**Background**
Physiotherapy and osteopathy practices need an electric treatment table with a backrest, a seat and two separately jointed legs. Therapists see patients who transfer from wheelchairs, and then work standing. They often have one hand on the patient. Tables also move between rooms.

**Goals**
- Lying surface at least 1,750 x 550 mm. A patient can breathe lying face down, and the surface can be made whole again.
- Top at 560 mm or lower for boarding, and at 850 mm or higher for treatment. It stays level, and a full rise takes at most 45 s.
- Height is set hands-free from either long side.
- Patients up to 225 kg.
- Backrest from 15° below flat to 60° above, moved with the patient on it.
- Each thigh from 20° below flat to 55° above. Each knee folds 50° down from the thigh's line. Any angle holds, and one person sets it.
- One lower-leg section bears 700 N when a patient climbs on.
- One person can make the empty table ready to roll with at most 400 N of foot force. It crosses 8 mm door strips.

**Constraints**
- 400 tables a year; works cost at most €1,800.
- Mass at most 130 kg.
- Doorways 850 mm clear. Treatment bays are 2,600 mm long, and the table stays within that length at every height.
- Stands firm on floors 5 mm out of flat.
- Mains 230 V, 50 Hz; IEC 60601-1. Fingers need 25 mm where the lowered top nears the base.
- One full rise and fall per 20-minute treatment; wiped daily with disinfectant.
- The maker is a medical-furniture firm with joinery, sewing, machining, sheet and tube work, welding and painting. Its regular suppliers offer castings, extrusions, mouldings, plating, glass, drives, electronics and standard parts.

**Design reasoning**

**What the table has to carry**

1. **Rating.** The brief asks for 225 kg. I size the lift for 250 kg, or 2,450 N, and add about 58 kg for the top and arms (an estimate). The other cases are a share of 1,050 N on the backrest, 350 mm from its hinge, and 800 N on one lower-leg section.

**Raising a top whose ends must swing**

2. **Two parallel arms.** Only the 330 mm seat is fixed, since everything beyond it hinges down. The lift therefore holds the seat through two hangers, whose lower pivots lie 178 mm below the hinges.
   - A scissor of the same 520 mm span, at 560 mm top height, has its upper pivots at 560 - 62 - 178 = 320 mm. Its lower ones sit on the rails at 220 mm. Pushed at its sliding foot, it needs 2,207 x 520/100 = 11.5 kN for 225 kg.
   - Two lifting columns need two drives kept in step, which the cost aim rules out.
   - Parallel arms need 5.3 kN for the same patient, from one actuator. The price is a lengthwise shift of about 300 mm. The flat top sweeps 2,279 mm in all, which the bay allows.

3. **Arm and lever.** The arms are 375 mm long and swing from 13° below level to 78° above. That puts the top at 502 to 952 mm, which also suits tall therapists. The actuator pushes a 168 mm lever. The lowest position is the worst: 308 x 9.81 x 366/151 = 7.3 kN. With 320 kg on the top it is 378 x 9.81 x 366/151 = 9.0 kN, over the rating of an 8,000 N unit, so I buy a 10,000 N one. Its 230 mm stroke at 5.5 mm/s takes 42 s.

4. **Tie rods.** When the arms pass level, all four pivots lie in one line and the upper frame no longer controls the foot arm. Two 25 x 6 mm rods join the arms' levers, which then still have 164 mm of leverage. Fully down, with the whole load on the foot arm, each rod pulls 3,022 x 366/152/2 = 3.6 kN, or 41 MPa beside its pin hole.

5. **Plates and pivots.** Arm plates are 8 mm S355. If one arm carried everything, each plate would see 1,511 N x 287 mm on a section 54 mm deep, about 110 MPa. The 10 mm hangers arch over the posts. Fully down, they keep 28 mm over the post caps, 25 mm beside them and 26 mm over the rails. Pivots are 20 mm C45 shafts in plastic bushes, which need no grease.

**A backrest that moves under a patient**

6. **A second actuator.** Lifting a patient's trunk by hand is ruled out, so the backrest has its own 6,000 N unit. Flat, it needs 1,050 x 350/113 = 3.3 kN. At the lower end its leverage falls to 78 mm and it needs 4.4 kN. It gives -19° to +70°.

**Legs that stop anywhere**

7. **Lockable gas springs.** Four more actuators would break the cost aim, and ratchets hold only in steps. A lockable spring holds at any point and helps to lift. One runs from seat to thigh, and one from thigh to calf. With 800 N on the middle of a level calf, the thigh spring takes 800 x 619/130 = 3.8 kN. The worst bent pose gives about 4.7 kN (an estimate), and the thigh spring's lock holds 6 kN. When the knee folds, the calf spring's leverage falls to 49 mm. Then 700 N on the calf's free end puts 700 x 512/49 = 7.3 kN on it, too much for a 6 kN lock, so it has a 10 kN one. Each calf lever bears 7,300/2/(10 x 6) = 61 MPa at its pin.

8. **Paddles under the seat edge.** Four paddles, two a side, release the springs by cable, so one hand releases while the other guides the leg. They stand 42 mm beyond the cushion, which makes the table 734 mm wide.

**Standing firm, rolling easily**

9. **Castors that come down.** Castors always on the floor would carry (225 + 116)/4 = 85 kg each on average, over the 75 kg of a small medical castor. Instead the table stands on four legs, one with a levelling foot. A pedal turns two linked rockers, which press four castor stems down. The castors drop 19 mm, of which 5 mm is free travel, so the feet rise nearly 14 mm. With a drop of 17 mm, the levelling foot would clear only about 7 mm when it is screwed out 5 mm, too little for a door strip. The rockers stop 9° past centre, where the weight holds them.

10. **Pedal force.** The cranks act at most 42 mm beside the stems under load, and the tread is 146 mm out: 116 x 9.81 x 42/146 = 327 N, about 380 N with friction and the return spring. A toe under the tread brings it back, against 116 x 9.81 x 10.6/128 = 94 N and friction, with the return spring's help. The tread therefore stops 64 mm off the floor; at 44 mm a shoe would not get under it. A hoop above the pedal would be easier to reach, but the leg sections would come down on it.

11. **Foot bar.** A bar hung on four links runs along both sides and round the head end. Pushed lengthwise it closes one of two sealed switches. A sprung notch returns it to the middle. An 80 kg step on a toe plate brings the bar close to yielding, with its end 785 x 455² x 1,112/(3 x 210,000 x 10,130) = 28 mm down. Heavier people step there too, so a 16 mm peg under each end meets the floor after 10 mm, or after 24 mm when the table is on its castors.

**Cushions and cleaning**

12. Boards are 15 mm plywood under 46 mm of foam, covered in PVC-coated cloth that can be wiped. The face hole has a plug. Flaps cover the hinge gaps. The electrics sit under a stainless cover with a key switch.

**How 400 a year are made**

- Rails, legs, posts and frames: stock tube, sawn, drilled, MIG welded in jigs and powder coated. This needs no casting tools. Closed tubes get vents.
- Arm plates, hangers, ears and levers: laser-cut in 6, 8 and 10 mm. Shaft holes and bush seats are reamed after welding, so that they line up.
- Shafts and castor stems: ground bar, tapped and zinc plated. Pins: turned.
- Foot bar: bent, drilled and chromed, as shoes rub it.
- Paddles and holders: moulded, at 1,600 of each a year. They have draft and no side cores; the cross holes are drilled.
- Boards: routed. Foam: moulded. Covers: cut, sewn and stretched.
- Bought: actuators, gas springs, castors, bushes, cam followers, switches, control box, hand control and fasteners.

**Order of assembly**

1. Weld and coat the base, arms and frames.
2. Press in caps, pads and bushes; fit the levelling foot.
3. Fit the stems, lift actuator, rockers, link and return spring.
4. Fit the switches, guard, foot bar and centring lever, then castors, cover and control box.
5. Mount the arms on their shafts; pin the actuator and tie rods.
6. Lower the upper frame, with its paddles, on to the arm tips and fit its shafts.
7. Hinge on back, thighs and calves; fit the back actuator, gas springs and cables.
8. Screw on the cushions from below; wire up and test.

**Check against the brief**

| Target | Verdict |
|---|---|
| Surface 1,750 x 550 mm | Met: 1,980 x 650 mm |
| Face-down breathing, whole surface | Met: face hole and plug |
| Height 560 / 850 mm | Met: 502 / 952 mm |
| Stays level | Met by the linkage; play to be tested |
| Rise in 45 s | 42 s at rated speed; to be tested loaded |
| Hands-free from both sides | Met: foot bar |
| 225 kg | Met by the lift: 7.3 kN at 250 kg, of 10 kN. Missed by the backrest and thigh springs under 60% of this patient's weight, until they are changed as set out below |
| Backrest -15° to +60° | Angles met: -19° to +70°. Moving 1,050 N takes 4.4 kN of 6 kN, to which the backrest's own weight must still be added |
| Thigh -20° to +55°, knee 50° | Met one at a time with the top raised: -25° to +65°, and 61°. With both right down, at 20° and 50°, the free end hangs 62 + 355 sin 20° + 512 sin 70° = 665 mm below the top. That is met from a top height of 915 mm, where it stays a finger's 25 mm over the base's 223 mm. Missed lower down, where the free end meets the base |
| Holds any angle | Met against load; missed upwards, where a pull over 400 N in the spring overrides the lock. The leg springs must hold a harder pull, yet still give way when the top comes down with a folded section over a foot or the base; that force has to be set. One person's effort with a patient's leg on the section: to be tested |
| 700 N on a lower leg | Met by the calf spring at the brief's angles, also at the free end. It takes 700 x 512/68 = 5.3 kN with the leg level and 7.3 kN bent, of 10 kN. Up to 55°, the thigh spring takes most with the thigh at 55° and the calf nearly level: 700 x 714/89 = 5.6 kN, of 6 kN, before the leg section's own weight, so this lock isn't shown to be enough. Missed with the thigh at its 65° stop, where it takes 700 x 661/75 = 6.2 kN: too much until it has a 10 kN lock |
| 400 N foot force | About 380 N; to be tested |
| 8 mm strips | Met: nearly 14 mm under the three fixed feet. Not shown under the levelling foot: screwed out 5 mm it has nearly 9 mm, from which play and the squash of the tyres must be taken |
| 130 kg | Met: specified at 104 kg; the pieces may add up to 116 kg |
| 850 mm doors | Met: 734 mm over the paddles |
| 2,600 mm bay | Met: 2,279 mm |
| Floor 5 mm out | Met: the foot screws in 8 mm before the leg's rim touches the floor, and out 19 mm |
| 25 mm for fingers | Not shown: drawn at just 25 mm between hangers and posts, with nothing left for weld tolerance, so the hangers' arch must be wider; other gaps to be tested |
| 230 V, 50 Hz | Met by the control box |
| IEC 60601-1 | Missed as drawn: the backrest and thigh springs don't carry its 135 kg. To be tested once they do |
| Rise and fall in 20 minutes | 84 s of running, or 7% of the time; the lift actuator must be ordered with a duty rating that covers this, which its specification lacks |
| Disinfectant | To be tested |
| €1,800 | Not costed; one lift drive, hand-set legs and stock sections serve it |

**Trade-offs I accept, save the first two and the last**

- A 90 kg sitter, 60 mm from the backrest's flat head end, puts 883 x 723/113 = 5.6 kN on its 6 kN actuator before the backrest's own weight, so even that isn't shown. One of 135 kg puts 8.5 kN on it, which is too much. IEC 60601-1 puts 60% of the patient's weight there, which is 135 kg: actuator and leverage must be sized for that, and tipping worked out.
- A level leg section gives way at about 1,200 N on the middle of its calf. The same 135 kg, 60 mm from its free end, puts 1,324 x 807/130 = 8.2 kN on the thigh spring and 1,324 x 452/68 = 8.8 kN on the calf spring. The calf spring's lock holds that. The thigh spring needs a 10 kN lock too, and the boss and brackets that hold both springs must be worked out for these loads.
- The foot bar's pegs hang 39 mm above the floor, and 10 mm at the toe plates, so a patient hoist cannot roll under the base.
- The castors have no release tread; only a toe under the pedal's tread does that job, and the force it takes has to be tested.
- A leg section can't hang right down, thigh and knee together, with the top below 915 mm. This stays open: the buyer must be asked whether it is needed lower down. If so, the calf sections must be shorter or the base lower at its foot end.

The model below still lacks the changes to the backrest, to the hangers' arch, to the lift actuator's specification and to the leg springs with their boss and brackets, and it isn't released until these are put right.

design.py (build123d, millimetres) builds the pieces and their assembly, and ends with product, the parts list, where each made piece names the folder of its shop programs. Its other words: bodies: what moves as one, the first standing still; joins: how the copies of a body hold; joints: a tree, each at 0 in the pose drawn; stops: copies that meet at the end of a range; loops: pins that close a linkage; couples: gears, screws, belts and cables; followers: pushed along until they touch; springs: their two ends; cables: drawn only; order: each copy with the way it comes from, and how far; show: about six seconds of the product at work; slings: cloth or cord fast to two bodies; carries: the load of its use; yearly: how many are made in a year; spec: the ratings, loads, sizes and flows of such a product. Part 1 of 3:

FILE: design.py
"""Six-section electric treatment table: parallel-arm lift, motor backrest, leg sections on lockable gas springs."""
from collections import namedtuple
from functools import cache
from math import asin, atan, atan2, cos, degrees, dist, hypot, radians, sin, tan

from build123d import *


# Stock: (width, height, wall, corner radius) or (diameter, wall)
RAIL, RAIL_END, POST, CROSS = (30, 80, 3, 4), (30, 70, 3, 4), (30, 60, 3, 14), (30, 60, 3, 4)
SEAT_TUBE, BACK_TUBE, LEG_TUBE, BAR = (40, 25, 3, 4), (40, 25, 2, 3), (25, 25, 2, 3), (20, 20, 3, 4)
LEG, PIVOT_TUBE, LEVER_TUBE, TORQUE_TUBE, SLEEVE = (75, 3), (32, 5), (30, 6), (20, 2.5), (30, 4)
BASE_TIE, COVER_BAR, TIE_ROD, CASTOR_LINK, TREAD = (40, 6, 0, 0), (20, 8, 0, 0), (6, 25, 0, 0), (8, 20, 0, 0), (6, 25, 0, 0)
HEAVY, THICK, THIN, PLAY, SLIP = 10, 8, 6, 0.5, 0.2  # plates; side play at pivots; a plate's hole over its tube
PIN, PIN_HOLE, CLIP_GROOVE, CLIP_T, PIN_TAIL = 9.95, 10.2, 8, 1, 3.5  # grooves for DIN 6799 size 8
HINGE_GRIP, CLEVIS_GRIP, FORK_GRIP, LUG_BUSH, LUG_R = 15, 30.5, 42.5, 12, 14  # the actuators' lugs are bushed
M5_HOLE, M6_HOLE, HEAD_HOLE, VENT, VENT_X = 5.5, 6.6, 11.5, 4, -60  # clearance for screws and their heads; vents in closed tubes

# Base
RAIL_X, RAIL_Y, RAIL_Z, SPLAY, SLOPE = 615, 170, 180, 45, 30
INSIDE, RAIL_LOW, RAIL_TOP = RAIL_Y - RAIL[0] / 2, RAIL_Z - RAIL[1] / 2, RAIL_Z + RAIL[1] / 2
LEG_REACH, LEG_L, LEG_SLANT, PAD_D, PAD_H = 118, 167, 22, 82, 8
LEVELLER_D, FOOT_NUT_Z = 60, 25  # the far head leg stands on a levelling foot
END_L = (LEG_REACH - 34) / cos(radians(SLOPE))  # as sawn, before it is coped
END_MITRE = degrees(atan(tan(radians(SPLAY / 2)) / cos(radians(SLOPE))))
POST_XS, POST_L, PIVOT_Z = (-407, 113), 145, 345
STEM_X, STEM_Y, CROSS_Z = 565, 125, 175
CROSS_XS, CROSS_LOW = [x + (SLEEVE[0] + CROSS[0]) / 2 for x in (-STEM_X, STEM_X)], CROSS_Z - CROSS[1] / 2
COVER_NUT, HOLDER_NUT = (6, 9, 9.9, 0.6, 13.9), (5, 7, 10, 1, 12)  # rivet nuts: thread, hole, head, its height, length under it
DECK = CROSS_Z + CROSS[1] / 2 + COVER_NUT[3]
COVER_XS, COVER_W, COVER_T, COVER_LIP, COVER_BAR_X = (275, 613), 306, 1.5, 18, 290
BUFFERS, COVER_SCREWS, KEY_AT = [(590, -85), (590, 85)], [(COVER_BAR_X, -110), (COVER_BAR_X, 110)], (402, 80)
BOX_AT, BOX = (378, -30), (185, 140, 100)
BOX_SCREWS = [(BOX_AT[0] + x, BOX_AT[1] + y) for x in (-65, 65) for y in (-50, 50)]

ARM, ARM_ANGLE, ARM_Y, LEVER, LEVER_ANGLE, LEVER_TUBE_AT = 375, 29.5, 116, 168, -102.5, (78, 100)
PIVOT_L, SHAFT, SHAFT_HOLE, BUSH_D, BUSH_L, BUSH_FLANGE, BUSH_SEAT = 305.5, 19.95, 20, 23, 20, 1.5, 23
HANGER_Y = INSIDE + HEAVY / 2
PIVOT_SHAFT_L, TIP_SHAFT_L = 2 * RAIL_Y + POST[0] - PLAY, 2 * HANGER_Y + HEAVY - PLAY
DRIVE_Y, DRIVE_EYE = 70, (-494, 190)
LIFT_DRIVE, BACK_DRIVE = (535, 230, 70), (350, 180, 30)  # pin to pin drawn in, stroke, depth of the rod's fork
DRIVE_GUIDE, DRIVE_NUT = 45, 30  # together they guide a rod that is right out over two diameters of its bore

# Top: each section lies along +x from its hinge, the frame under z = 0 and the cushion over it
TOP_Z, HIP_X, SEAT_L, THIGH_L, LEG_Y = 708, -15, 330, 355, 168
BACK_ANGLE, THIGH_ANGLES, CALF_ANGLES = 37, (-10.5, 19.5), (-9, -54.5)
GAP, SET_BACK, FRAME_H, EAR_WASHER = 16, 40, 25, 2
Frame = namedtuple("Frame", "tube length width start", defaults=(SET_BACK,))
SEAT_FRAME, BACK_FRAME = Frame(SEAT_TUBE, SEAT_L - 2 * SET_BACK, 600), Frame(BACK_TUBE, 700, 440)
THIGH_FRAME, KNEE_W = Frame(LEG_TUBE, THIGH_L - 2 * SET_BACK, 260), 243
CALF_FRAME = Frame(LEG_TUBE, 340, 115, SET_BACK + LEG_TUBE[0])  # narrow; the board carries the cushion's edges
SEAT_SCREWS, BACK_SCREWS, THIGH_SCREWS, CALF_SCREWS = (105, 250), (260, 200), (90, 117.5), (120, 45)  # from the frame's middle
BACK_EYE, BACK_FOOT = (458, -44), (SEAT_L + 80, -102)  # pins of the backrest actuator
THIGH_EYE, KNEE_EYE, CALF_EYE, SPRING_FOOT = (6, -130), (4, -85), (24, -67), (421, -173)  # the foot is set back for a spring long enough for the whole swing
SPRING_Y, FORK, ROD_EYE, SHOULDER, BOSS_D, BOSS_BORE, BOSS_L = 50, 30, (18, 12.2, 20), (12, 80), 25, 12.1, 60  # the thigh spring's rod eye: outside, bore, room
BOSS_Y = LEG_Y + SPRING_Y + ROD_EYE[2] / 2 - SHOULDER[1]
THIGH_SPRING, CALF_SPRING = (375, 180), (306, 80)  # eye to eye pushed in, stroke; the tube's spare length holds the nitrogen
GAS_NOSE, GAS_GUIDE, GAS_PISTON = 52, 34, 18  # from the rod's eye to the tube, pushed in; lengths of guide with floating piston, and of piston
CABLE_LOOP = (125, -28, 24)  # centre and radius of the calf cable's loop in the thigh's fork: six diameters of its sheath
PADDLE_XS, PADDLE_PIVOT, PADDLE_TIP, PADDLE_SWING = (108, 194), (6, -9), (68, 14, 19), 30
HOLDER, HOLDER_SCREWS = (40, 52, 27), [(-9, -12), (-9, 12)]
PADDLE_HOLE, CABLE_Z, SHEATH_SEAT, WIRE_SLOT = 4.2, -21, (5, 4), 1.3  # for the pin and the release cable, which a paddle pulls by 7 mm
PADDLE_SPRING, SPIGOT, SPIGOT_X, SPIGOT_ZS = (11, 1.4), (5, 7.5, 2.5), 14, (-23, -3)  # outside diameter and wire, and its seats

# Cushions: from, to, width, corner radii anticlockwise from the hinge, height, width of the rolled edge and of that at the free end, bow of that end
Pad = namedtuple("Pad", "x0 x1 width radii high roll end_roll bow", defaults=((25, 25, 25, 25), 62, 100, 100, 0))
SEAT_PAD, THIGH_PAD = Pad(GAP, SEAT_L - GAP, 650), Pad(GAP, THIGH_L - GAP, 310)
BACK_PAD = Pad(GAP, 783, 650, (25, 90, 90, 25), end_roll=35, bow=25)
NEAR_CALF_PAD, FAR_CALF_PAD = Pad(GAP, 512, 310, (25, 60, 130, 25)), Pad(GAP, 512, 310, (25, 130, 60, 25))
FACE_X, FACE_HOLE, FACE_LIP, FACE_SEAM, FACE_LEDGE = 614, (204, 106), 15, 17, 22
PLUG_L, PLUG_W = [size + 0.5 for size in FACE_HOLE]  # it sticks in the face hole
PLUG_PAD = Pad(-PLUG_L / 2, PLUG_L / 2, PLUG_W, (PLUG_W / 2 - 0.5,) * 4, 45, 25, 25)
BOARD_T, SKIN, WRAP, FACE_WRAP, TEE_NUT_HOLE = 15, 1, 18, 5, 8
BACK_FLAP, HIP_FLAP, KNEE_FLAP = (630, 72), (290, 80), (260, 80)  # width and length of the cut strip

# Castor lift
STEM, STEM_L, STEM_Z, CASTOR_TRAIL, CASTOR_AXLE, KNOB, KNOB_NECK = 19.95, 111, 92, 26, -49.5, (34, 10), (26, 8)
SLEEVE_Z, SLEEVE_L, GUIDE_L, TONGUE, TONGUE_HOLE = 135, 65, 25, (10, 79), 16  # the yoke's tongue: width, height
ROCKER_Z, ROCKER_Y, ROCKER_SWING, CRANK_Y, ROLLER, ROLLER_HOLE = 165, 146.4, 53.8, 98, 16, 6.1  # each rocker turns right over its stems' axes
CRANK, CRANK_ANGLE, LINK_CRANK, LINK_ANGLE, LINK_Y, TORQUE_AT = 68, -134.8, 48, -117, 80, (-28, 20)
YOKE_Y, LUG_Y = (STEM + THICK) / 2, CRANK_Y - (THICK + PLAY + THIN) / 2
TREAD_AT, TREAD_R = (-142, 41), 580  # pressed down, it leaves a shoe 64 mm over the floor
TREAD_ANGLE = 2 * degrees(asin((ROCKER_Y - THIN / 2) / (TREAD_R + TREAD[0] / 2)))

# Foot bar
BAR_XS, BAR_Y, BAR_Z, BAR_R, BAR_CROSS_X, PEG_XS, PEG_L = (-725, 680), 165, 94, 60, -466, (-402, -40, 322), 45
ROD_D, STEP_PEG = 8, (-712, 16, 74)  # the pegs' rod; place, diameter and length of the pegs at the toe plates
HANG_XS, HANG, HANG_HOLE, HANG_WASHER = (-270, 387), 66, 8.1, 1.6
STRIKER_X, STRIKER_D, STRIKER_NOSE, STRIKER_STEM, STRIKER_HOLE, BAR_TRAVEL = 268, 28, 8, 12, 12.1, 13
SWITCH_AT, SWITCH_T, SWITCH_HOLES = (37, 131), 10.3, [(-11.1, 5.15), (11.1, -5.15)]  # V3 microswitches
SWITCH_PLATE_T, SWITCH_SET = 3, 2.5  # each switch is set in slots, by this much either way
STUD, STUD_L, STUD_GROOVE, STUD_NECK, HOOK = 8, 17, 12, (4, 3), 5  # spring studs, and the reach of a spring's hook
CENTRING_X, NOTCH, FLANKS, CENTRING_EYE = 130, (160, -HANG), (27, 143), (200, -62)  # the centring lever, from its pivot
CENTRING_STUD_Z, RETURN_X, RETURN_Y = 200, -150, 55


def polar(r, angle, x=0, z=0):
    return x + r * cos(radians(angle)), z + r * sin(radians(angle))


LEVER_PIN, CRANK_PIN, LINK_PIN = polar(LEVER, LEVER_ANGLE), polar(CRANK, CRANK_ANGLE), polar(LINK_CRANK, LINK_ANGLE)
TIPS = [polar(ARM, ARM_ANGLE, x - HIP_X, PIVOT_Z - TOP_Z) for x in POST_XS]  # from the hip hinge
UP, DOWN = (Align.CENTER, Align.CENTER, Align.MIN), (Align.CENTER, Align.CENTER, Align.MAX)


# ---- Features

def profile(section):
    """Sketches a stock section."""
    if len(section) == 2:
        Circle(section[0] / 2)
        if section[1]:
            Circle(section[0] / 2 - section[1], mode=Mode.SUBTRACT)
    elif section[2]:
        w, h, wall, r = section
        RectangleRounded(w, h, r)
        RectangleRounded(w - 2 * wall, h - 2 * wall, r - wall, mode=Mode.SUBTRACT)
    else:
        Rectangle(*section[:2])


def sawn(section, x0, x1, start=(0, 0), end=(0, 0)):
    """A length of stock along X; each cut is (mitre, bevel)."""
    with BuildPart() as stock:
        with BuildSketch(Plane.YZ.offset(x0 - 50)):
            profile(section)
        extrude(amount=x1 - x0 + 100)
        for x, (mitre, bevel), keep in ((x0, start, Keep.TOP), (x1, end, Keep.BOTTOM)):
            split(bisect_by=Plane((x, 0, 0), z_dir=(1, -tan(radians(mitre)), -tan(radians(bevel)))), keep=keep)
    return stock.part


def drill(d, way, depth, *points):
    """Holes that start at the points and run along way."""
    with Locations(*[Plane(p, z_dir=way).location for p in points]):
        Cylinder(d / 2, depth, align=UP, mode=Mode.SUBTRACT)


def contour(*corners):
    """The face inside a taut line round circles (x, y, r), anticlockwise; r < 0 is a hollow corner."""
    runs = []
    for (x0, y0, r0), (x1, y1, r1) in zip(corners, corners[1:] + corners[:1]):
        heading = degrees(atan2(y1 - y0, x1 - x0) - asin((r1 - r0) / hypot(x1 - x0, y1 - y0)))
        runs.append((polar(r0, heading - 90, x0, y0), polar(r1, heading - 90, x1, y1), polar(1, heading)))
    with BuildSketch() as face:
        with BuildLine():
            for (a, b, heading), (c, _, _) in zip(runs, runs[1:] + runs[:1]):
                Line(a, b)
                if dist(b, c) > 1e-6:
                    TangentArc(b, c, tangent=heading)
        make_face()
    return face.sketch


def plate(t, corners, holes=(), *windows):
    """A plate that stands in XZ, with holes (x, z, d)."""
    with BuildPart() as part:
        with BuildSketch(Plane.XZ):
            add(contour(*corners))
            for window in windows:
                add(contour(*window), mode=Mode.SUBTRACT)
            for x, z, d in holes:
                with Locations((x, z)):
                    Circle(d / 2, mode=Mode.SUBTRACT)
        extrude(amount=t / 2, both=True)
    return part.part


def turned(*steps, bore=0):
    """A round piece along Z, through points (diameter, z)."""
    with BuildPart() as part:
        with BuildSketch(Plane.XZ):
            with BuildLine():
                Polyline((bore / 2, steps[0][1]), *[(d / 2, z) for d, z in steps], (bore / 2, steps[-1][1]), close=True)
            make_face()
        revolve(axis=Axis.Z)
    return part.part


def chamfered(d, z0, z1, c=0.5):
    return (d - 2 * c, z0), (d, z0 + c), (d, z1 - c), (d - 2 * c, z1)


def block(xs, ys, zs, r=0, mode=Mode.ADD):
    """A box between limits, with its edges along X rounded."""
    with BuildSketch(Plane.YZ.offset(xs[0])) as end:
        with Locations((sum(ys) / 2, sum(zs) / 2)):
            RectangleRounded(ys[1] - ys[0], zs[1] - zs[0], r) if r else Rectangle(ys[1] - ys[0], zs[1] - zs[0])
    extrude(end.sketch, amount=xs[1] - xs[0], mode=mode)


def barrel(d, way, length, point):
    with Locations(Plane(point, z_dir=way).location):
        Cylinder(d / 2, length, align=UP)


X, Y, Z = Vector(1, 0, 0), Vector(0, 1, 0), Vector(0, 0, 1)
ACROSS, UPRIGHT, ABOUT, UNDER, FLAT_DOWN = Rot(0, 0, 90), Rot(0, -90, 0), Rot(0, 0, 180), Rot(180, 0, 0), Rot(-90, 0, 0)
SIDES = (-1, 1)  # near, far


# ---- Base

def rail(side, xs):
    with BuildPart() as part:
        add(sawn(RAIL, -RAIL_X, RAIL_X, (side * SPLAY / 2, 0), (-side * SPLAY / 2, 0)))
        drill(HANG_HOLE, Y, RAIL[0], *[(x, -RAIL[0] / 2, BAR_Z + HANG - RAIL_Z) for x in xs])
    return part.part


def make_near_rail():
    return rail(-1, HANG_XS)


def make_far_rail():
    return rail(1, (*HANG_XS, CENTRING_X))


def rail_end_blank(hand):
    return sawn(RAIL_END, 0, END_L, (hand * END_MITRE, -SLOPE), (0, -SLOPE))


def rail_end(hand):
    with BuildPart() as part:
        add(rail_end_blank(hand))
        with Locations(Rot(0, -SLOPE, 0) * Pos(LEG_REACH, 0)):  # coped to the leg
            Cylinder(LEG[0] / 2, 2 * LEG_L, mode=Mode.SUBTRACT)
    return part.part


def make_left_rail_end():
    return rail_end(1)


def make_right_rail_end():
    return rail_end(-1)


def make_leg():
    return sawn(LEG, 0, LEG_L, end=(0, LEG_SLANT))


def make_foot_nut():
    with BuildPart() as nut:
        with BuildSketch(Plane.XZ):
            Circle((LEG[0] - SLIP) / 2 - LEG[1])
            Circle(5, mode=Mode.SUBTRACT)  # M10
        extrude(amount=HEAVY / 2, both=True)
    return nut.part


def make_post():
    with BuildPart() as post:
        add(sawn(POST, 0, POST_L))
        drill(SHAFT_HOLE, Y, POST[0], (PIVOT_Z - RAIL_TOP, -POST[0] / 2, 0))
    return post.part


def cross_member():
    with BuildPart() as member:
        add(sawn(CROSS, -INSIDE, INSIDE))
        drill(TONGUE_HOLE, Z, CROSS[2], *[(s * (STEM_Y - YOKE_Y), 0, -CROSS[1] / 2) for s in SIDES])
    return member.part


def make_foot_member():
    return cross_member()


def make_head_member():
    with BuildPart() as member:
        add(cross_member())
        drill(COVER_NUT[1], -Z, CROSS[2], *[(y, CROSS_XS[1] - x, CROSS[1] / 2) for x, y in BUFFERS])
    return member.part


def make_sleeve():
    return sawn((SLEEVE[0], (SLEEVE[0] - BUSH_D) / 2), 0, SLEEVE_L)


def make_base_tie():
    return sawn(BASE_TIE, -RAIL_Y - RAIL[0] / 2, RAIL_Y + RAIL[0] / 2)


def make_cover_bar():
    with BuildPart() as bar:
        add(sawn(COVER_BAR, -INSIDE, INSIDE))
        drill(5, -Z, COVER_BAR[1], *[(y, 0, COVER_BAR[1] / 2) for _, y in COVER_SCREWS])  # M5
    return bar.part


def make_drive_lug():
    x, z = CROSS_XS[0] + CROSS[0] / 2 - DRIVE_EYE[0], CROSS_Z - DRIVE_EYE[1]
    return plate(THICK, [(0, 0, LUG_R), (x, z + 26, 0), (x, z - 26, 0)], [(0, 0, LUG_BUSH)])


def make_rocker_lug():
    return plate(THIN, [(0, 0, 12), (SLEEVE[0] / 2, -16, 0), (SLEEVE[0] / 2, 25, 0)], [(0, 0, PIN_HOLE)])


SWITCH_FIXINGS = [(s * (SWITCH_AT[0] - v), BAR_Y - SWITCH_AT[1] - u) for s in SIDES for u, v in SWITCH_HOLES]
SWITCH_SLOTS = [[(x + s * SWITCH_SET, z, 1.7) for s in SIDES] for x, z in SWITCH_FIXINGS]  # for M3


def switch_outline(front):
    return [(-47, front, 5), (47, front, 5), (47, 47, 5), (-47, 47, 5)]


def make_switch_plate():
    """Carries both switches; its slot stops the striker past their switching points, 1 mm before their levers bottom."""
    end = STRIKER_NOSE / 2 + BAR_TRAVEL - 2
    return plate(SWITCH_PLATE_T, switch_outline(-7), (), [(-end, -4, 2), (end, -4, 2), (end, 4, 2), (-end, 4, 2)], *SWITCH_SLOTS)


def make_switch_guard():  # keeps toes and mops off the switches
    return plate(COVER_T, switch_outline(STRIKER_D / 2 + 6), (), *SWITCH_SLOTS)


def make_spring_stud():
    neck, ends = STUD_NECK[0], chamfered(STUD, 0, STUD_L)
    z0, z1 = [STUD_GROOVE + s * STUD_NECK[1] / 2 for s in SIDES]
    return turned(*ends[:2], (STUD, z0), (neck, z0), (neck, z1), (STUD, z1), *ends[2:])


def make_cover():
    (x0, x1), t = COVER_XS, COVER_T
    with BuildPart() as cover:
        with BuildSketch(Plane.XZ):
            add(contour((x0, t - COVER_LIP, 0), (x0 + t, t - COVER_LIP, 0), (x0 + 2 * t, -t, -t), (x1 - 2 * t, -t, -t),
                        (x1 - t, t - COVER_LIP, 0), (x1, t - COVER_LIP, 0), (x1 - 2 * t, -t, 2 * t), (x0 + 2 * t, -t, 2 * t)))
        extrude(amount=COVER_W / 2, both=True)
        for d, points in ((M6_HOLE, BUFFERS), (M5_HOLE, COVER_SCREWS + BOX_SCREWS), (22.3, [KEY_AT])):
            drill(d, Z, t, *[(x, y, 0) for x, y in points])
        with Locations((*KEY_AT, 0)):  # the notch keeps the key switch from turning
            Box(3.2, 12.95, t, align=(Align.CENTER, Align.MIN, Align.MIN), mode=Mode.SUBTRACT)
    return cover.part


def plug(outline, wall, squeeze, slant=0):
    """A soft cap with a sleeve that is squeezed into a tube; outline(inset) is the tube's cut end."""
    def level(inset, z):
        return Pos(0, 0, z) * Rot(0, slant, 0) * outline(inset)
    with BuildPart() as cap:
        add(Solid.make_loft([level(i, z).wire() for i, z in ((0, 0), (0.3, 1.8), (1.8, 3.4), (5, 4.2))]))
        add(Solid.make_loft([level(wall + i, z).wire() for i, z in ((-squeeze, 0), (-squeeze, -2.8), (0.3, -9))], ruled=True))
        add(Solid.make_loft([level(wall + i, z).wire() for i, z in ((3.4, 0), (2.7, -0.3), (2.4, -1), (2.1, -9))], ruled=True), mode=Mode.SUBTRACT)
    return cap.part


def make_leg_cap():
    return plug(lambda i: Face(Wire(Edge.make_ellipse((LEG[0] / 2 - i) / cos(radians(LEG_SLANT)), LEG[0] / 2 - i))), LEG[1], 0.8, LEG_SLANT)

def make_post_cap():
    w, h, wall, r = POST
    return plug(lambda i: contour(*[(sx * (h / 2 - r), sy * (w / 2 - r), r - i) for sx, sy in ((1, 1), (-1, 1), (-1, -1), (1, -1))]), wall, 0.55)


def make_foot_pad():
    bore = LEG[0] - 2 * LEG[1]
    with BuildPart() as pad:
        Cylinder(PAD_D / 2, PAD_H, align=UP)
        fillet(pad.edges().filter_by(GeomType.CIRCLE), 3)
        Cylinder(bore / 2 + 0.8, PAD_H + 14, align=UP)  # squeezed into the leg
        chamfer(pad.edges().sort_by(Axis.Z)[-1], 2)
        with Locations((0, 0, 5)):
            Cone(bore / 2 - 5.5, bore / 2 - 5, PAD_H + 9, align=UP, mode=Mode.SUBTRACT)
    return pad.part


# ---- Lift

def make_arm_plate():
    return plate(THICK, [(ARM, 0, 24), (0, 0, 26), (*LEVER_PIN, 15), (88, -89, -60)],
                 [(0, 0, PIVOT_TUBE[0] + SLIP), (ARM, 0, PIVOT_TUBE[0] + SLIP), (*LEVER_PIN, PIN_HOLE)])


def make_pivot_tube():
    with BuildPart() as tube:
        add(sawn(PIVOT_TUBE, -PIVOT_L / 2, PIVOT_L / 2))
        for s in SIDES:
            drill(BUSH_D, -s * X, BUSH_SEAT, (s * PIVOT_L / 2, 0, 0))
    return tube.part


def vented(section, length):
    with BuildPart() as tube:
        add(sawn(section, -length / 2, length / 2))
        drill(VENT, -Z, 30, (VENT_X, 0, 0))
    return tube.part


def make_lever_tube():
    return vented(LEVER_TUBE, 2 * ARM_Y - THICK)

def make_rod_lug():
    x = LEVER - LEVER_TUBE_AT[1]
    return plate(THICK, [(0, 0, 21), (x, 0, LUG_R)], [(0, 0, LEVER_TUBE[0] + SLIP), (x, 0, LUG_BUSH)])


def flat_link(section, span):
    with BuildPart() as link:
        add(sawn(section, -13, span + 13))
        drill(PIN_HOLE, Y, section[0], (0, -section[0] / 2, 0), (span, -section[0] / 2, 0))
    return link.part


def make_tie_rod():  # joins the two arms' levers, which keeps them parallel
    return flat_link(TIE_ROD, POST_XS[1] - POST_XS[0])


def shaft(length):
    with BuildPart() as part:
        add(turned(*chamfered(SHAFT, -length / 2, length / 2, 1)))
        for s in SIDES:
            drill(8, -s * Z, 22, (0, 0, s * length / 2))  # M8
    return part.part


def make_pivot_shaft():
    return shaft(PIVOT_SHAFT_L)


def make_tip_shaft():
    return shaft(TIP_SHAFT_L)


def pin(grip, head):
    groove = -grip - CLIP_T - 0.1
    return turned((PIN - 1.6, -grip - PIN_TAIL), (PIN, 0.8 - grip - PIN_TAIL), (PIN, groove), (CLIP_GROOVE, groove),
                  (CLIP_GROOVE, -grip), (PIN, -grip), (PIN, 0), (head, 0), (head, 2), (head - 2, 3))


def make_hinge_pin():
    return pin(HINGE_GRIP, 15.8)


def make_clevis_pin():
    return pin(CLEVIS_GRIP, 15.8)


def make_fork_pin():
    return pin(FORK_GRIP, 19.8)


# ---- Frames of the top

def make_hanger():
    """In the lowest position its arch stays a finger's 25 mm over the post, and its toes as much over the rail."""
    front, rear, low = SET_BACK + SEAT_TUBE[0], SEAT_L - SET_BACK - SEAT_TUBE[0], -FRAME_H
    toes = [(x, z + 5, 20) for x, z in TIPS]
    return plate(HEAVY, [toes[0], (66, -72, -30), (238, -72, -30), (*SPRING_FOOT, 20), toes[1], (318, low - 10, 10), (rear, low, 0), (rear, -4, 0),
                         (front, -4, 0), (front, low, 0), (SET_BACK - SLIP, low, 0), (SET_BACK - SLIP, -4, 0), (30, -10, 6)],
                 [(*TIPS[0], SHAFT_HOLE), (*TIPS[1], SHAFT_HOLE), (*SPRING_FOOT, BOSS_D + SLIP)])


def make_spring_boss():
    """The screw's shoulder runs right through it, so that no thread is bent."""
    return turned(*chamfered(BOSS_D - 0.1, 0, BOSS_L), bore=BOSS_BORE)


def mitred(frame, across=False, screws=0):
    """One tube of a mitred frame, its short face toward +y, with holes for the cushion's screws, which bear on its upper wall."""
    half = ((frame.width if across else frame.length) - frame.tube[0]) / 2
    with BuildPart() as tube:
        add(sawn(frame.tube, -half, half, (45, 0), (-45, 0)))
        if screws:
            for d, depth in ((M6_HOLE, FRAME_H), (HEAD_HOLE, FRAME_H / 2)):
                drill(d, Z, depth, *[(s * screws, 0, -FRAME_H / 2) for s in SIDES])
    return tube.part


def seat_side(side):
    with BuildPart() as tube:
        add(mitred(SEAT_FRAME))
        drill(HOLDER_NUT[1], Z, SEAT_TUBE[2], *[(side * (SEAT_L / 2 - x - v), -u, -FRAME_H / 2) for x in PADDLE_XS for u, v in HOLDER_SCREWS])
    return tube.part


def make_near_seat_side():
    return seat_side(-1)


def make_far_seat_side():
    return seat_side(1)


def make_seat_end():
    return mitred(SEAT_FRAME, True, SEAT_SCREWS[1])


def make_back_side():
    return mitred(BACK_FRAME, screws=BACK_SCREWS[0])


def make_back_end():
    return mitred(BACK_FRAME, True)


def make_back_bar():  # carries the actuator's lug
    return vented(BACK_TUBE, BACK_FRAME.width - 2 * BACK_TUBE[0])


def make_thigh_side():
    return mitred(THIGH_FRAME, screws=THIGH_SCREWS[0])


def make_thigh_end():
    return mitred(THIGH_FRAME, True)


def make_calf_side():
    return mitred(CALF_FRAME, screws=CALF_SCREWS[0])


def make_calf_end():
    return mitred(CALF_FRAME, True)


def make_knee_tube():  # carries the calf's ears and levers
    return vented(LEG_TUBE, KNEE_W)


def make_ear():
    return plate(THIN, [(0, 0, 11.5), (22, -15, 10), (77, -22, 3), (77, -5, 3), (17, 3, -5)], [(0, 0, PIN_HOLE)])


def make_seat_ear():
    return plate(THIN, [(0, 0, 11.5), (25, -25, 10), (72, -32, 3), (75, -FRAME_H, 0), (SET_BACK, -FRAME_H, 0),
                        (SET_BACK, -2, 0), (17, 3, -5)], [(0, 0, PIN_HOLE)])


def make_seat_lug():
    rear, nose = SEAT_L - SET_BACK, SET_BACK + SEAT_TUBE[0]
    front = rear - SEAT_TUBE[0] - SLIP  # a saddle on three faces of the rear tube, which runs on to the front tube
    with BuildPart() as lug:
        add(plate(THICK, [(*BACK_FOOT, LUG_R), (rear + 4, -8, 4), (rear, -4, 0), (rear, -FRAME_H, 0), (front, -FRAME_H, 0), (front, -4, 0),
                          (nose, -4, 0), (nose, -FRAME_H, 0)], [(*BACK_FOOT, LUG_BUSH)]))
        chamfer([edge for side in lug.faces().filter_by(Plane.XZ) for edge in side.outer_wire().edges()], 0.3)  # edges broken by brushing
    return lug.part


def make_back_lug():
    return plate(THICK, [(*BACK_EYE, LUG_R), (BACK_EYE[0] + BACK_TUBE[0], -FRAME_H, 0), (BACK_EYE[0], -FRAME_H, 0)], [(*BACK_EYE, LUG_BUSH)])


def make_thigh_bracket():
    hip, knee = SET_BACK + LEG_TUBE[0], THIGH_L - SET_BACK - LEG_TUBE[0]
    return plate(THIN, [(*THIGH_EYE, 17), (58, -112, -28), (215, -50, -30), (knee, -20, 0), (knee, -3, 0), (hip, -3, 0),
                        (hip, -FRAME_H, 0), (12, -FRAME_H - 8, 8), (-3, -65, 10)],
                 [(*THIGH_EYE, PIN_HOLE), (*KNEE_EYE, PIN_HOLE)], [(118, -31, 4), (22, -44, 4), (22, -64, 4)])


def make_calf_lever():
    return plate(THIN, [(*CALF_EYE, 15), (68, -FRAME_H - 3, 3), (33, -FRAME_H - 5, 5)], [(*CALF_EYE, PIN_HOLE)])


def wire_slot(x, way):
    """The release cable's wire is laid in from above (way 1) or from below (-1)."""
    with BuildSketch(Plane.XY.offset(CABLE_Z - way * WIRE_SLOT / 2)) as slot, Locations((x, 0)):
        Rectangle(9, WIRE_SLOT)
    extrude(slot.sketch, amount=7 * way, taper=-1, mode=Mode.SUBTRACT)


def holder_moulding():
    deep, wide, high = HOLDER
    with BuildPart() as holder:
        with BuildSketch():
            RectangleRounded(deep, wide, 1.5)
        extrude(amount=-high, taper=1)
        with BuildSketch(), Locations((-deep / 2, -2.9), (-deep / 2, 2.9)):  # ribs for the sheath's seat
            RectangleRounded(2 * SHEATH_SEAT[1], 3, 1)
        extrude(amount=-high, taper=1)
        with BuildSketch(Plane.XY.offset(-3)):
            with Locations((deep / 2 + 3.5, 0)):
                RectangleRounded(2 * deep, wide - 7, 1.5)
        extrude(amount=-high, taper=-1, mode=Mode.SUBTRACT)
        fillet(holder.edges().filter_by_position(Axis.Z, -3.1, -2.9).filter_by_position(Axis.X, -deep, deep / 2 - 2), 1)
        drill(M5_HOLE, -Z, 3, *[(x, y, 0) for x, y in HOLDER_SCREWS])
        wire_slot(-deep / 2, -1)
        add(Pos(SPIGOT_X, 0, SPIGOT_ZS[1]) * UNDER * washer(*SPIGOT))
        with Locations((0, -21, 0), (0, 21, 0)):  # ribs that bear on the frame, level with the nuts' heads
            Box(deep - 4, 3, HOLDER_NUT[3], align=UP)
    return holder.part


def make_paddle_holder():
    with BuildPart() as holder:
        add(holder_moulding())
        d, deep = SHEATH_SEAT
        add(Pos(-HOLDER[0] / 2, 0, CABLE_Z) * UPRIGHT * turned((0.1, -0.3 * d), (d, 0), (d, deep)), mode=Mode.SUBTRACT)
        drill(PADDLE_HOLE, Y, HOLDER[1], (PADDLE_PIVOT[0], -HOLDER[1] / 2, PADDLE_PIVOT[1]))
    return holder.part


def paddle_moulding():
    (x, z), (tip, half, r) = PADDLE_PIVOT, PADDLE_TIP
    with BuildPart() as cheeks:
        with BuildSketch(Plane.XY.offset(-23)):
            with Locations((15, -20), (15, 20)):
                Rectangle(50, 4)
        extrude(amount=20, taper=1)
        with BuildSketch(Plane.XZ):
            add(contour((x + 11, z - 5.2, 5), (x, z, 5), (x - 8, -23, 0), (x + 32, -23, 0)))
        extrude(amount=30, both=True, mode=Mode.INTERSECT)
    with BuildPart() as paddle:
        with BuildSketch(Plane.XY.offset(-27)):
            add(contour((-14.8, 20.3, 2), (-14.8, -20.3, 2), (26, -42.3, -20), (tip, -half, r), (tip, half, r), (26, 42.3, -20)))
        extrude(amount=4, taper=2)
        add(cheeks.part)
        with BuildSketch(Plane.XY.offset(-23)):
            with Locations((x - 6, 0)):
                Rectangle(4, 12)
        extrude(amount=6, taper=1)
        fillet(paddle.faces().filter_by(Plane.XY).sort_by(Axis.Z)[1].inner_wires().edges().filter_by_position(Axis.Y, -19, 19), 1)
        wire_slot(x - 6, 1)
        add(Pos(SPIGOT_X, 0, SPIGOT_ZS[0]) * washer(*SPIGOT))
    return paddle.part


def make_paddle():
    with BuildPart() as paddle:
        add(paddle_moulding())
        drill(PADDLE_HOLE, Y, HOLDER[1], (PADDLE_PIVOT[0], -HOLDER[1] / 2, PADDLE_PIVOT[1]))
    return paddle.part


# ---- Upholstery

def plan(pad, inset, z, skin=0):
    """A cushion's outline at height z, drawn in by inset and by the skin."""
    x0, x1, y = pad.x0 + inset, pad.x1 - inset * pad.end_roll / pad.roll, pad.width / 2 - inset
    a, b, c, d, bow, arc = [size * 2 * y / pad.width for size in (*pad.radii, pad.bow, 20 * pad.bow)]
    corners = [(x0 + a, a - y, a), (x1 - bow - b, b - y, b), (x1 - arc, 0, arc), (x1 - bow - c, y - c, c), (x0 + d, y - d, d)]
    return Pos(0, 0, z) * contour(*[(u, v, r - skin) for u, v, r in corners if r])


def crown(pad, skin):
    with BuildPart() as part:
        loft([plan(pad, pad.roll * (1 - cos(radians(a))), BOARD_T + (pad.high - BOARD_T - skin) * sin(radians(a)), skin) for a in range(0, 91, 15)])
    return part.part


def opening(grow, z):
    """The outline of the face hole at height z, wider by grow all round."""
    r = FACE_HOLE[1] / 2
    return Pos(FACE_X, 0, z) * contour(*[(s * (FACE_HOLE[0] / 2 - r), 0, r + grow) for s in SIDES])


@cache
def foam(pad, skin=SKIN):
    with BuildPart() as part:
        add(crown(pad, skin))
        if pad == BACK_PAD:
            extrude(opening(skin, BOARD_T + SKIN - skin), amount=pad.high, mode=Mode.SUBTRACT)
            fillet(part.faces().filter_by(Plane.XY).sort_by(Axis.Z)[-1].inner_wires()[0].edges(), FACE_LIP - skin)
    return part.part


def screw_points(frame, screws):
    return [(frame.start + frame.length / 2 + sx * screws[0], sy * screws[1]) for sx in SIDES for sy in SIDES]


def board(pad, screws=()):
    with BuildPart() as part:
        extrude(plan(pad, 0, 0, SKIN), amount=BOARD_T)
        if screws:
            drill(TEE_NUT_HOLE, Z, BOARD_T, *[(x, y, 0) for x, y in screws])
        if pad == BACK_PAD:
            extrude(opening(-FACE_LEDGE, 0), amount=BOARD_T, mode=Mode.SUBTRACT)
    return part.part


def bare(pad, z, trim=0):
    """The middle of the board's underside, which the cover leaves free, less trim."""
    face = plan(pad, 0, z, WRAP + trim)
    return face - opening(FACE_WRAP + trim - FACE_LEDGE, z) if pad == BACK_PAD else face


def vinyl(pad):
    """The cover, wrapped under the board."""
    with BuildPart() as cover:
        add(foam(pad, 0))
        extrude(plan(pad, 0, -SKIN), amount=BOARD_T + SKIN)
        if pad == BACK_PAD:
            extrude(opening(-FACE_LEDGE - SKIN, -SKIN), amount=pad.high, mode=Mode.SUBTRACT)
        extrude(bare(pad, 0), amount=SKIN, dir=-Z, mode=Mode.SUBTRACT)
        add([board(pad), foam(pad)], mode=Mode.SUBTRACT)
    return cover.part


def make_seat_board():
    return board(SEAT_PAD, screw_points(SEAT_FRAME, SEAT_SCREWS))


def make_back_board():
    return board(BACK_PAD, screw_points(BACK_FRAME, BACK_SCREWS))


def make_thigh_board():
    return board(THIGH_PAD, screw_points(THIGH_FRAME, THIGH_SCREWS))


def make_calf_board():
    return board(NEAR_CALF_PAD, screw_points(CALF_FRAME, CALF_SCREWS))


def make_plug_board():
    return board(PLUG_PAD)


def make_seat_foam():
    return foam(SEAT_PAD)


def make_back_foam():
    return foam(BACK_PAD)


def make_thigh_foam():
    return foam(THIGH_PAD)


def make_near_calf_foam():
    return foam(NEAR_CALF_PAD)


def make_far_calf_foam():
    return foam(FAR_CALF_PAD)


def make_plug_foam():
    return foam(PLUG_PAD)


def make_seat_vinyl():
    return vinyl(SEAT_PAD)


def lined_back(mode):
    """The back's cover is sewn from a sheet and a collar, which meet round the face hole's lip."""
    with BuildPart() as part:
        add(vinyl(BACK_PAD))
        extrude(opening(FACE_SEAM, -SKIN), amount=2 * BACK_PAD.high, mode=mode)
    return part.part


def make_back_vinyl():
    return lined_back(Mode.SUBTRACT)


def make_face_collar():
    return lined_back(Mode.INTERSECT)


def make_thigh_vinyl():
    return vinyl(THIGH_PAD)


def make_near_calf_vinyl():
    return vinyl(NEAR_CALF_PAD)


def make_far_calf_vinyl():
    return vinyl(FAR_CALF_PAD)


def make_plug_vinyl():
    return vinyl(PLUG_PAD)


def flap_shape(size, angle):
    """The height of the straight legs and the radius of the arch that the limp strip takes up at this angle."""
    arch, slope = radians(180 - angle), tan(radians(angle / 2))
    leg = (size[1] - arch * (GAP - SKIN / 2)) / (2 - arch * slope)
    return leg, GAP - leg * slope


def flap(size, angle):
    """The strip that arches over a hinge, from one cushion's end wall to the next one's, which is raised by angle."""
    width, (leg, r) = size[0], flap_shape(size, angle)
    def side(skin):
        foot, knee, top = polar(GAP - skin, angle), polar(leg, angle + 90, *polar(GAP - skin, angle)), polar(r - skin, 90 + angle / 2, r - GAP, leg)
        Line((skin - GAP, 0), (skin - GAP, leg))
        ThreePointArc((skin - GAP, leg), top, knee)
        Line(knee, foot)
        return (skin - GAP, 0), foot
    with BuildPart() as strip:
        with BuildSketch(Plane.XZ):
            with BuildLine():
                for a, b in zip(side(0), side(SKIN)):
                    Line(a, b)
            make_face()
        extrude(amount=width / 2, both=True)
    return strip.part


def make_back_flap():
    return flap(BACK_FLAP, BACK_ANGLE)


def make_near_hip_flap():
    return flap(HIP_FLAP, THIGH_ANGLES[0])


def make_far_hip_flap():
    return flap(HIP_FLAP, THIGH_ANGLES[1])


def make_near_knee_flap():
    return flap(KNEE_FLAP, CALF_ANGLES[0])


def make_far_knee_flap():
    return flap(KNEE_FLAP, CALF_ANGLES[1])


# ---- Castor lift

def make_stem():
    with BuildPart() as stem:
        add(turned(*chamfered(STEM, 0, STEM_L, 1)))
        drill(10, Z, 18, (0, 0, 0))  # M10 for the castor
    return stem.part


SLOT_Z = ROCKER_Z + CRANK_PIN[1] - STEM_Z
SLOT_XS = [polar(CRANK, CRANK_ANGLE + swing)[0] for swing in (0, ROCKER_SWING)]
KNOB_Z = SLEEVE_Z - KNOB_NECK[0] / 2 - STEM_Z


def make_yoke():
    """The crank's roller runs in the slot, and meets its end 9 degrees past bottom centre."""
    (x0, x1), top = [CROSS_XS[1] - STEM_X + s * TONGUE[0] / 2 for s in SIDES], TONGUE[1]
    return plate(THICK, [(SLOT_XS[0], SLOT_Z, 16), (-8, 8, 6), (x1 - 12, 14, 12), (x1 - 3, top - 3, 3), (x0 + 3, top - 3, 3), (x0 - 4, SLOT_Z + 20, -4)],
                 (), [(x, SLOT_Z, ROLLER / 2 + 0.15) for x in SLOT_XS])


def make_stop_knob():
    d, neck = KNOB_NECK
    return turned(*chamfered(d, 0, neck)[:2], (d, neck), *chamfered(KNOB[0], neck, neck + KNOB[1], 1))


TORQUE_HOLE = (*TORQUE_AT, TORQUE_TUBE[0] + SLIP)


def make_pedal_lever():
    x, z = TREAD_AT
    return plate(THIN, [(*TORQUE_AT, 15), (x, z + 8, 6), (x, z - 8, 6), (-98, -13, -14), (-70, -12, 12)], [TORQUE_HOLE])


def make_stem_crank():
    return plate(THICK, [(0, 0, 11.5), (*TORQUE_AT, 16), (*CRANK_PIN, 9)], [(0, 0, PIN_HOLE), (*CRANK_PIN, ROLLER_HOLE), TORQUE_HOLE])


def make_link_crank():
    """Sits under its tube as a saddle."""
    x, z = TORQUE_AT
    return plate(THIN, [(x, z - 8, 0), (x - 8, z - 8, 0), (*LINK_PIN, 12), (x + 14, z - 1, 0), (x, z - 1, 0)], [TORQUE_HOLE, (*LINK_PIN, PIN_HOLE)])


def make_torque_tube():
    return sawn(TORQUE_TUBE, -ROCKER_Y - THIN / 2, ROCKER_Y + THIN / 2)


def make_rocker_tube():
    return sawn(TORQUE_TUBE, -CRANK_Y - THICK / 2, CRANK_Y + THICK / 2)


def make_castor_link():
    return flat_link(CASTOR_LINK, 2 * STEM_X)


def make_tread():
    with BuildPart() as tread:
        with BuildSketch(Plane.XZ):
            with Locations((TREAD_R, 0)):
                profile(TREAD)
        revolve(axis=Axis.Z, revolution_arc=TREAD_ANGLE)
    return tread.part


# ---- Foot bar

def make_foot_bar():
    x0, x1 = BAR_XS
    with BuildPart() as bar:
        with BuildLine():
            FilletPolyline((x0, -BAR_Y), (x1, -BAR_Y), (x1, BAR_Y), (x0, BAR_Y), radius=BAR_R)
        with BuildSketch(Plane((x0, -BAR_Y, 0), x_dir=Y, z_dir=X)):
            profile(BAR)
        sweep()
        drill(HANG_HOLE, Y, BAR[0], *[(x, s * BAR_Y - BAR[0] / 2, 0) for x in HANG_XS for s in SIDES])
        for d, depth in ((M5_HOLE, BAR[1]), (STRIKER_HOLE, BAR[2])):
            drill(d, -Z, depth, (STRIKER_X, -BAR_Y, BAR[1] / 2))
    return bar.part

def make_bar_cross():
    return vented(BAR, 2 * BAR_Y - BAR[0])


def make_peg():
    return sawn((ROD_D, 0), 0, PEG_L)


def make_step_peg():  # meets the floor before a heavy step bends the bar
    return turned(*chamfered(STEP_PEG[1], 0, STEP_PEG[2], 1))


def make_toe_plate():
    return plate(THIN, [(0, -2, 15), (58, -22, 17)])


def make_bar_link():
    return plate(THIN, [(0, 0, 11), (0, -HANG, 11)], [(0, 0, HANG_HOLE), (0, -HANG, HANG_HOLE)])

def make_striker():
    """Stands in the foot bar, through its upper wall, and is screwed to the lower one."""
    with BuildPart() as striker:
        add(turned(*chamfered(STRIKER_STEM, 0, 34)[:2], (STRIKER_STEM, 34), *chamfered(STRIKER_D, 34, 47.5, 1), (STRIKER_NOSE, 47.5), *chamfered(STRIKER_NOSE, 47.5, 51.5)[2:]))
        drill(5, Z, 13, (0, 0, 0))  # M5
    return striker.part


def make_centring_lever():
    """A spring draws its notch up on to a peg of the bar: 25 to 40 N move the bar off centre, and the flanks' friction damps its return."""
    r, (x, z), (right, left) = ROD_D / 2, NOTCH, FLANKS
    crests = [(*polar(22, flank, *polar(r + 4, flank + turn, x, z)), 4) for flank, turn in ((right, -90), (left, 90))]
    root = polar((r - 2.5) / sin(radians(left - right) / 2), (left + right) / 2 + 180, x, z)
    return plate(THIN, [(0, 0, 12), (x - 5, z - 10, 12), (*CENTRING_EYE, 6), crests[0], (*root, -2.5), crests[1]], [(0, 0, HANG_HOLE), (*CENTRING_EYE, 4)])


def coil(outer, wire, length):
    return turned((outer, 0), (outer, length), bore=outer - 2 * wire)


CENTRING_SPRING, RETURN_SPRING = (10, 1.1), (20, 2.2)  # outside diameter, wire
HANG_Y = INSIDE - HANG_WASHER - THIN / 2
CENTRING_ENDS = (Vector(CENTRING_X + CENTRING_EYE[0], INSIDE - STUD_GROOVE, CENTRING_STUD_Z),
                 Vector(CENTRING_X + CENTRING_EYE[0], HANG_Y, BAR_Z + HANG + CENTRING_EYE[1] + 2))
RETURN_ENDS = (Vector(CROSS_XS[0], RETURN_Y, CROSS_LOW - STUD_GROOVE), Vector(RETURN_X, LINK_Y - CASTOR_LINK[0] / 2 - STUD_GROOVE, ROCKER_Z + LINK_PIN[1]))


def make_centring_spring():
    return coil(*CENTRING_SPRING, dist(*CENTRING_ENDS) - 2 * HOOK)


def make_return_spring():
    return coil(*RETURN_SPRING, dist(*RETURN_ENDS) - 2 * HOOK)


def make_paddle_spring():
    return coil(*PADDLE_SPRING, SPIGOT_ZS[1] - SPIGOT_ZS[0])


# ---- Bought units

def actuator_housing(closed, stroke, fork):
    nose = closed - fork - 5
    with BuildPart() as housing:
        block((18, 95), (-35, 35), (-38, 30), 8)  # worm gearbox
        block((95, nose), (-25, 25), (-20, 20), 12)
        barrel(70, -Y, 115, (57, -35, -12))  # motor
        block((0, 18), (-15, 15), (-14, 14))
        barrel(28, Y, 30, (0, -15, 0))
        block((-15, 17), (-4.3, 4.3), (-15, 15), mode=Mode.SUBTRACT)
        drill(PIN_HOLE, Y, 30, (0, -15, 0))
        drill(7, Y, 5, (26, -35, 17), (87, -35, 17))  # wells of the gearbox's screws
        drill(7, X, 5, (18, -25, 19), (18, 25, 19))
        drill(30.2, -X, DRIVE_GUIDE, (nose, 0, 0))
        drill(34, -X, stroke + DRIVE_NUT, (nose - DRIVE_GUIDE, 0, 0))
    return housing.part


def actuator_rod(stroke, fork):
    length = fork + 5 + DRIVE_GUIDE + stroke
    with BuildPart() as rod:
        barrel(30, -X, length + 14, (14, 0, 0))
        chamfer(rod.edges().sort_by(Axis.X)[-1], 3)
        barrel(33.6, -X, DRIVE_NUT, (-length, 0, 0))
        block((-fork, 15), (-4.3, 4.3), (-16, 16), mode=Mode.SUBTRACT)
        drill(PIN_HOLE, Y, 30, (0, -15, 0))
    return rod.part


def make_cable_tie():  # it also holds the actuator's coiled lead
    with BuildPart() as tie:
        block((0, 4), (-26, 26), (-21, 21), 13)
        block((0, 4), (-25, 25), (-20, 20), 12, Mode.SUBTRACT)
    return tie.part


def spring_eye(d=14, bore=PIN_HOLE, room=FORK):
    """An end eye with a through sleeve, which fills its room; the springs are ordered to length with these eyes."""
    barrel(d + 4, Y, 10, (0, -5, 0))
    barrel(d, Y, room - 2 * PLAY, (0, PLAY - room / 2, 0))
    drill(bore, Y, room, (0, -room / 2, 0))


def gas_spring_tube(closed, stroke):
    nose = closed - GAS_NOSE
    with BuildPart() as tube:
        barrel(28, X, nose - 16, (16, 0, 0))
        fillet(tube.edges().filter_by(GeomType.CIRCLE), 3)
        block((6, 16), (-5, 5), (-6, 6))
        spring_eye()
        drill(10.1, -X, GAS_GUIDE, (nose, 0, 0))
        drill(25, -X, stroke + GAS_PISTON, (nose - GAS_GUIDE, 0, 0))
    return tube.part


RELEASE_PIVOT, RELEASE_SWING = (-20, -5), 12


def gas_spring_rod(stroke, *eye):
    length = GAS_NOSE + GAS_GUIDE + stroke
    with BuildPart() as rod:
        block((-40, -8), (-9, 9), (-10, 10), 3)  # release head
        block((-40, -35), (-5, 5), (10, 32))  # post for the cable's sheath
        block((-25.25, -18), (-4.2, 4.2), (-10, 10), mode=Mode.SUBTRACT)
        drill(4.1, Y, 18, (RELEASE_PIVOT[0], -9, RELEASE_PIVOT[1]))
        barrel(8, -X, 12, (-40, 0, 26))  # the cable's adjuster
        drill(5, X, 7, (-52, 0, 26))
        drill(2, X, 17, (-52, 0, 26))
        spring_eye(*eye)
        barrel(20, -X, 9, (-40, 0, 0))  # lock nut and buffer
        barrel(10, -X, length - 49, (-49, 0, 0))
        barrel(24.8, -X, GAS_PISTON, (-length, 0, 0))
    return rod.part


def make_release_lever():
    x, z = RELEASE_PIVOT
    with BuildPart() as lever:
        block((x - 2, x + 2), (-4, 4), (z, 31))
        barrel(4, Y, 18, (x, -9, z))
    return lever.part


def make_castor_stem():
    with BuildPart() as stem:
        with BuildSketch():
            RegularPolygon(8, 6, major_radius=False)
        extrude(amount=-3)
        add(turned((12, -36), (12, -32), (10, -32), (10, 14), (8, 15)))
    return stem.part


def make_castor_body():
    with BuildPart() as body:
        barrel(68, Y, 18, (CASTOR_TRAIL, -9, CASTOR_AXLE))
        barrel(18, -Z, 46, (0, 0, -3.1))
        add(turned((12.2, -36.1), (12.2, -31.9), (10.2, -31.9), (10.2, 0)), mode=Mode.SUBTRACT)
        drill(8.2, Y, 18, (CASTOR_TRAIL, -9, CASTOR_AXLE))
    return body.part


def make_castor_wheels():
    half = [(8, 9.3), (67, 9.3), (67, 30), (30, 31), (28, 32)]
    return turned(*[(d, -z) for d, z in half[::-1]], *half)


def make_castor_tyre():
    return turned(*chamfered(75, -10, 10, 2), bore=67)


def make_roller_stud():
    return turned((5, -16), (6, -15.5), (6, 0), (11, 0), (11, 0.5), (8, 0.5), (8, 11.7), (11, 11.7), (11, 12.2))


def make_roller():
    return turned(*chamfered(ROLLER, 0.6, 11.6, 0.2), bore=8.1)


def make_levelling_foot():
    return turned((LEVELLER_D - 2, 0), (LEVELLER_D, 1), (LEVELLER_D, 9), (24, 14), (10, 14), (10, 53), (8, 54))


def make_control_box():
    with BuildPart() as box:
        with Locations((0, 0, -9)):
            Box(*BOX, align=DOWN)
        fillet(box.edges().filter_by(Axis.Z), 14)
        fillet(box.edges().group_by(Axis.Z)[0], 6)
        for x, y in BOX_SCREWS:  # tapped feet
            foot = (x - BOX_AT[0], y - BOX_AT[1], 0)
            barrel(10, -Z, 9, foot)
            drill(5, -Z, 14, foot)
    return box.part


MAGNET, MAGNETS = (22, 6), [(x, 0, -15) for x in (25, 125)]


def make_hand_control():  # for the backrest; it sticks to the far side of its frame
    with BuildPart() as control:
        block((0, 150), (0, 20), (-48, -2), 2)
        for x in (35, 65, 95, 125):
            barrel(16, Y, 1, (x, 20, -25))
        drill(MAGNET[0] + 0.1, Y, MAGNET[1] / 2, *MAGNETS)
    return control.part


def make_mains_plug():
    with BuildPart() as part:  # CEE 7/16
        block((0, 36), (-17.5, 17.5), (0, 13.7), 6)
        barrel(9, -X, 14, (0, 0, 6.85))
        for s in SIDES:
            barrel(4, X, 19, (36, s * 9.25, 6.85))
    return part.part


def make_key_switch():
    with BuildPart() as switch:
        add(turned((20, -45), (20, -16), (22, -16), (22, 0), (28, 0), (28, 2), (24, 4)))
        block((-1.5, 1.5), (10, 12.6), (-1.2, 0))
        drill(9.2, -Z, 18, (0, 0, 4))
    return switch.part


def make_key_nut():
    return turned((28.6, -5), (28.6, 0), bore=22)


def make_key():
    with BuildPart() as key:
        barrel(9, Z, 29, (0, 0, -14))
        with BuildSketch(Plane.XZ):
            with Locations((0, 24)):
                RectangleRounded(28, 22, 10)
        extrude(amount=4, both=True)
    return key.part


SWITCH_HINGE, SWITCH_SWING = (-11.5, 8.2), 6.8


def make_switch_body():
    with BuildPart() as body:
        Box(27.8, 15.9, SWITCH_T, align=UP)
        for z in (0, SWITCH_T - 2.4):
            block((-13, -10), (7, 9.2), (z, z + 2.4))
        block((-13.9, 7), (-12, -7), (0, SWITCH_T))  # the leads are potted in here
        drill(1.6, Z, SWITCH_T - 2, (*SWITCH_HINGE, 1))
        drill(3.1, Z, SWITCH_T, *[(x, y, 0) for x, y in SWITCH_HOLES])
    return body.part


def make_switch_lever():
    with BuildPart() as lever:
        barrel(1.4, Z, SWITCH_T - 2.2, (*SWITCH_HINGE, 1.1))
        with Locations(Pos(*SWITCH_HINGE, SWITCH_T / 2) * Rot(0, 0, 6.9) * Pos(25, 0.65)):
            Box(50, 0.5, 4.4)
    return lever.part


# ---- Standard parts

def screw(d, length, head, high, key):
    with BuildPart() as part:
        add(turned((d - 1, -length), (d, 0.5 - length), (d, 0), (head, 0), (head, 0.15 * high), (0.88 * head, 0.5 * high), (0.5 * head, high)))
        socket(key, high, 0.6 * high)
    return part.part


def socket(key, top, depth):
    with BuildSketch(Plane.XY.offset(top)) as hexagon:
        RegularPolygon(key / 2, 6, major_radius=False)
    extrude(hexagon.sketch, amount=-depth, mode=Mode.SUBTRACT)
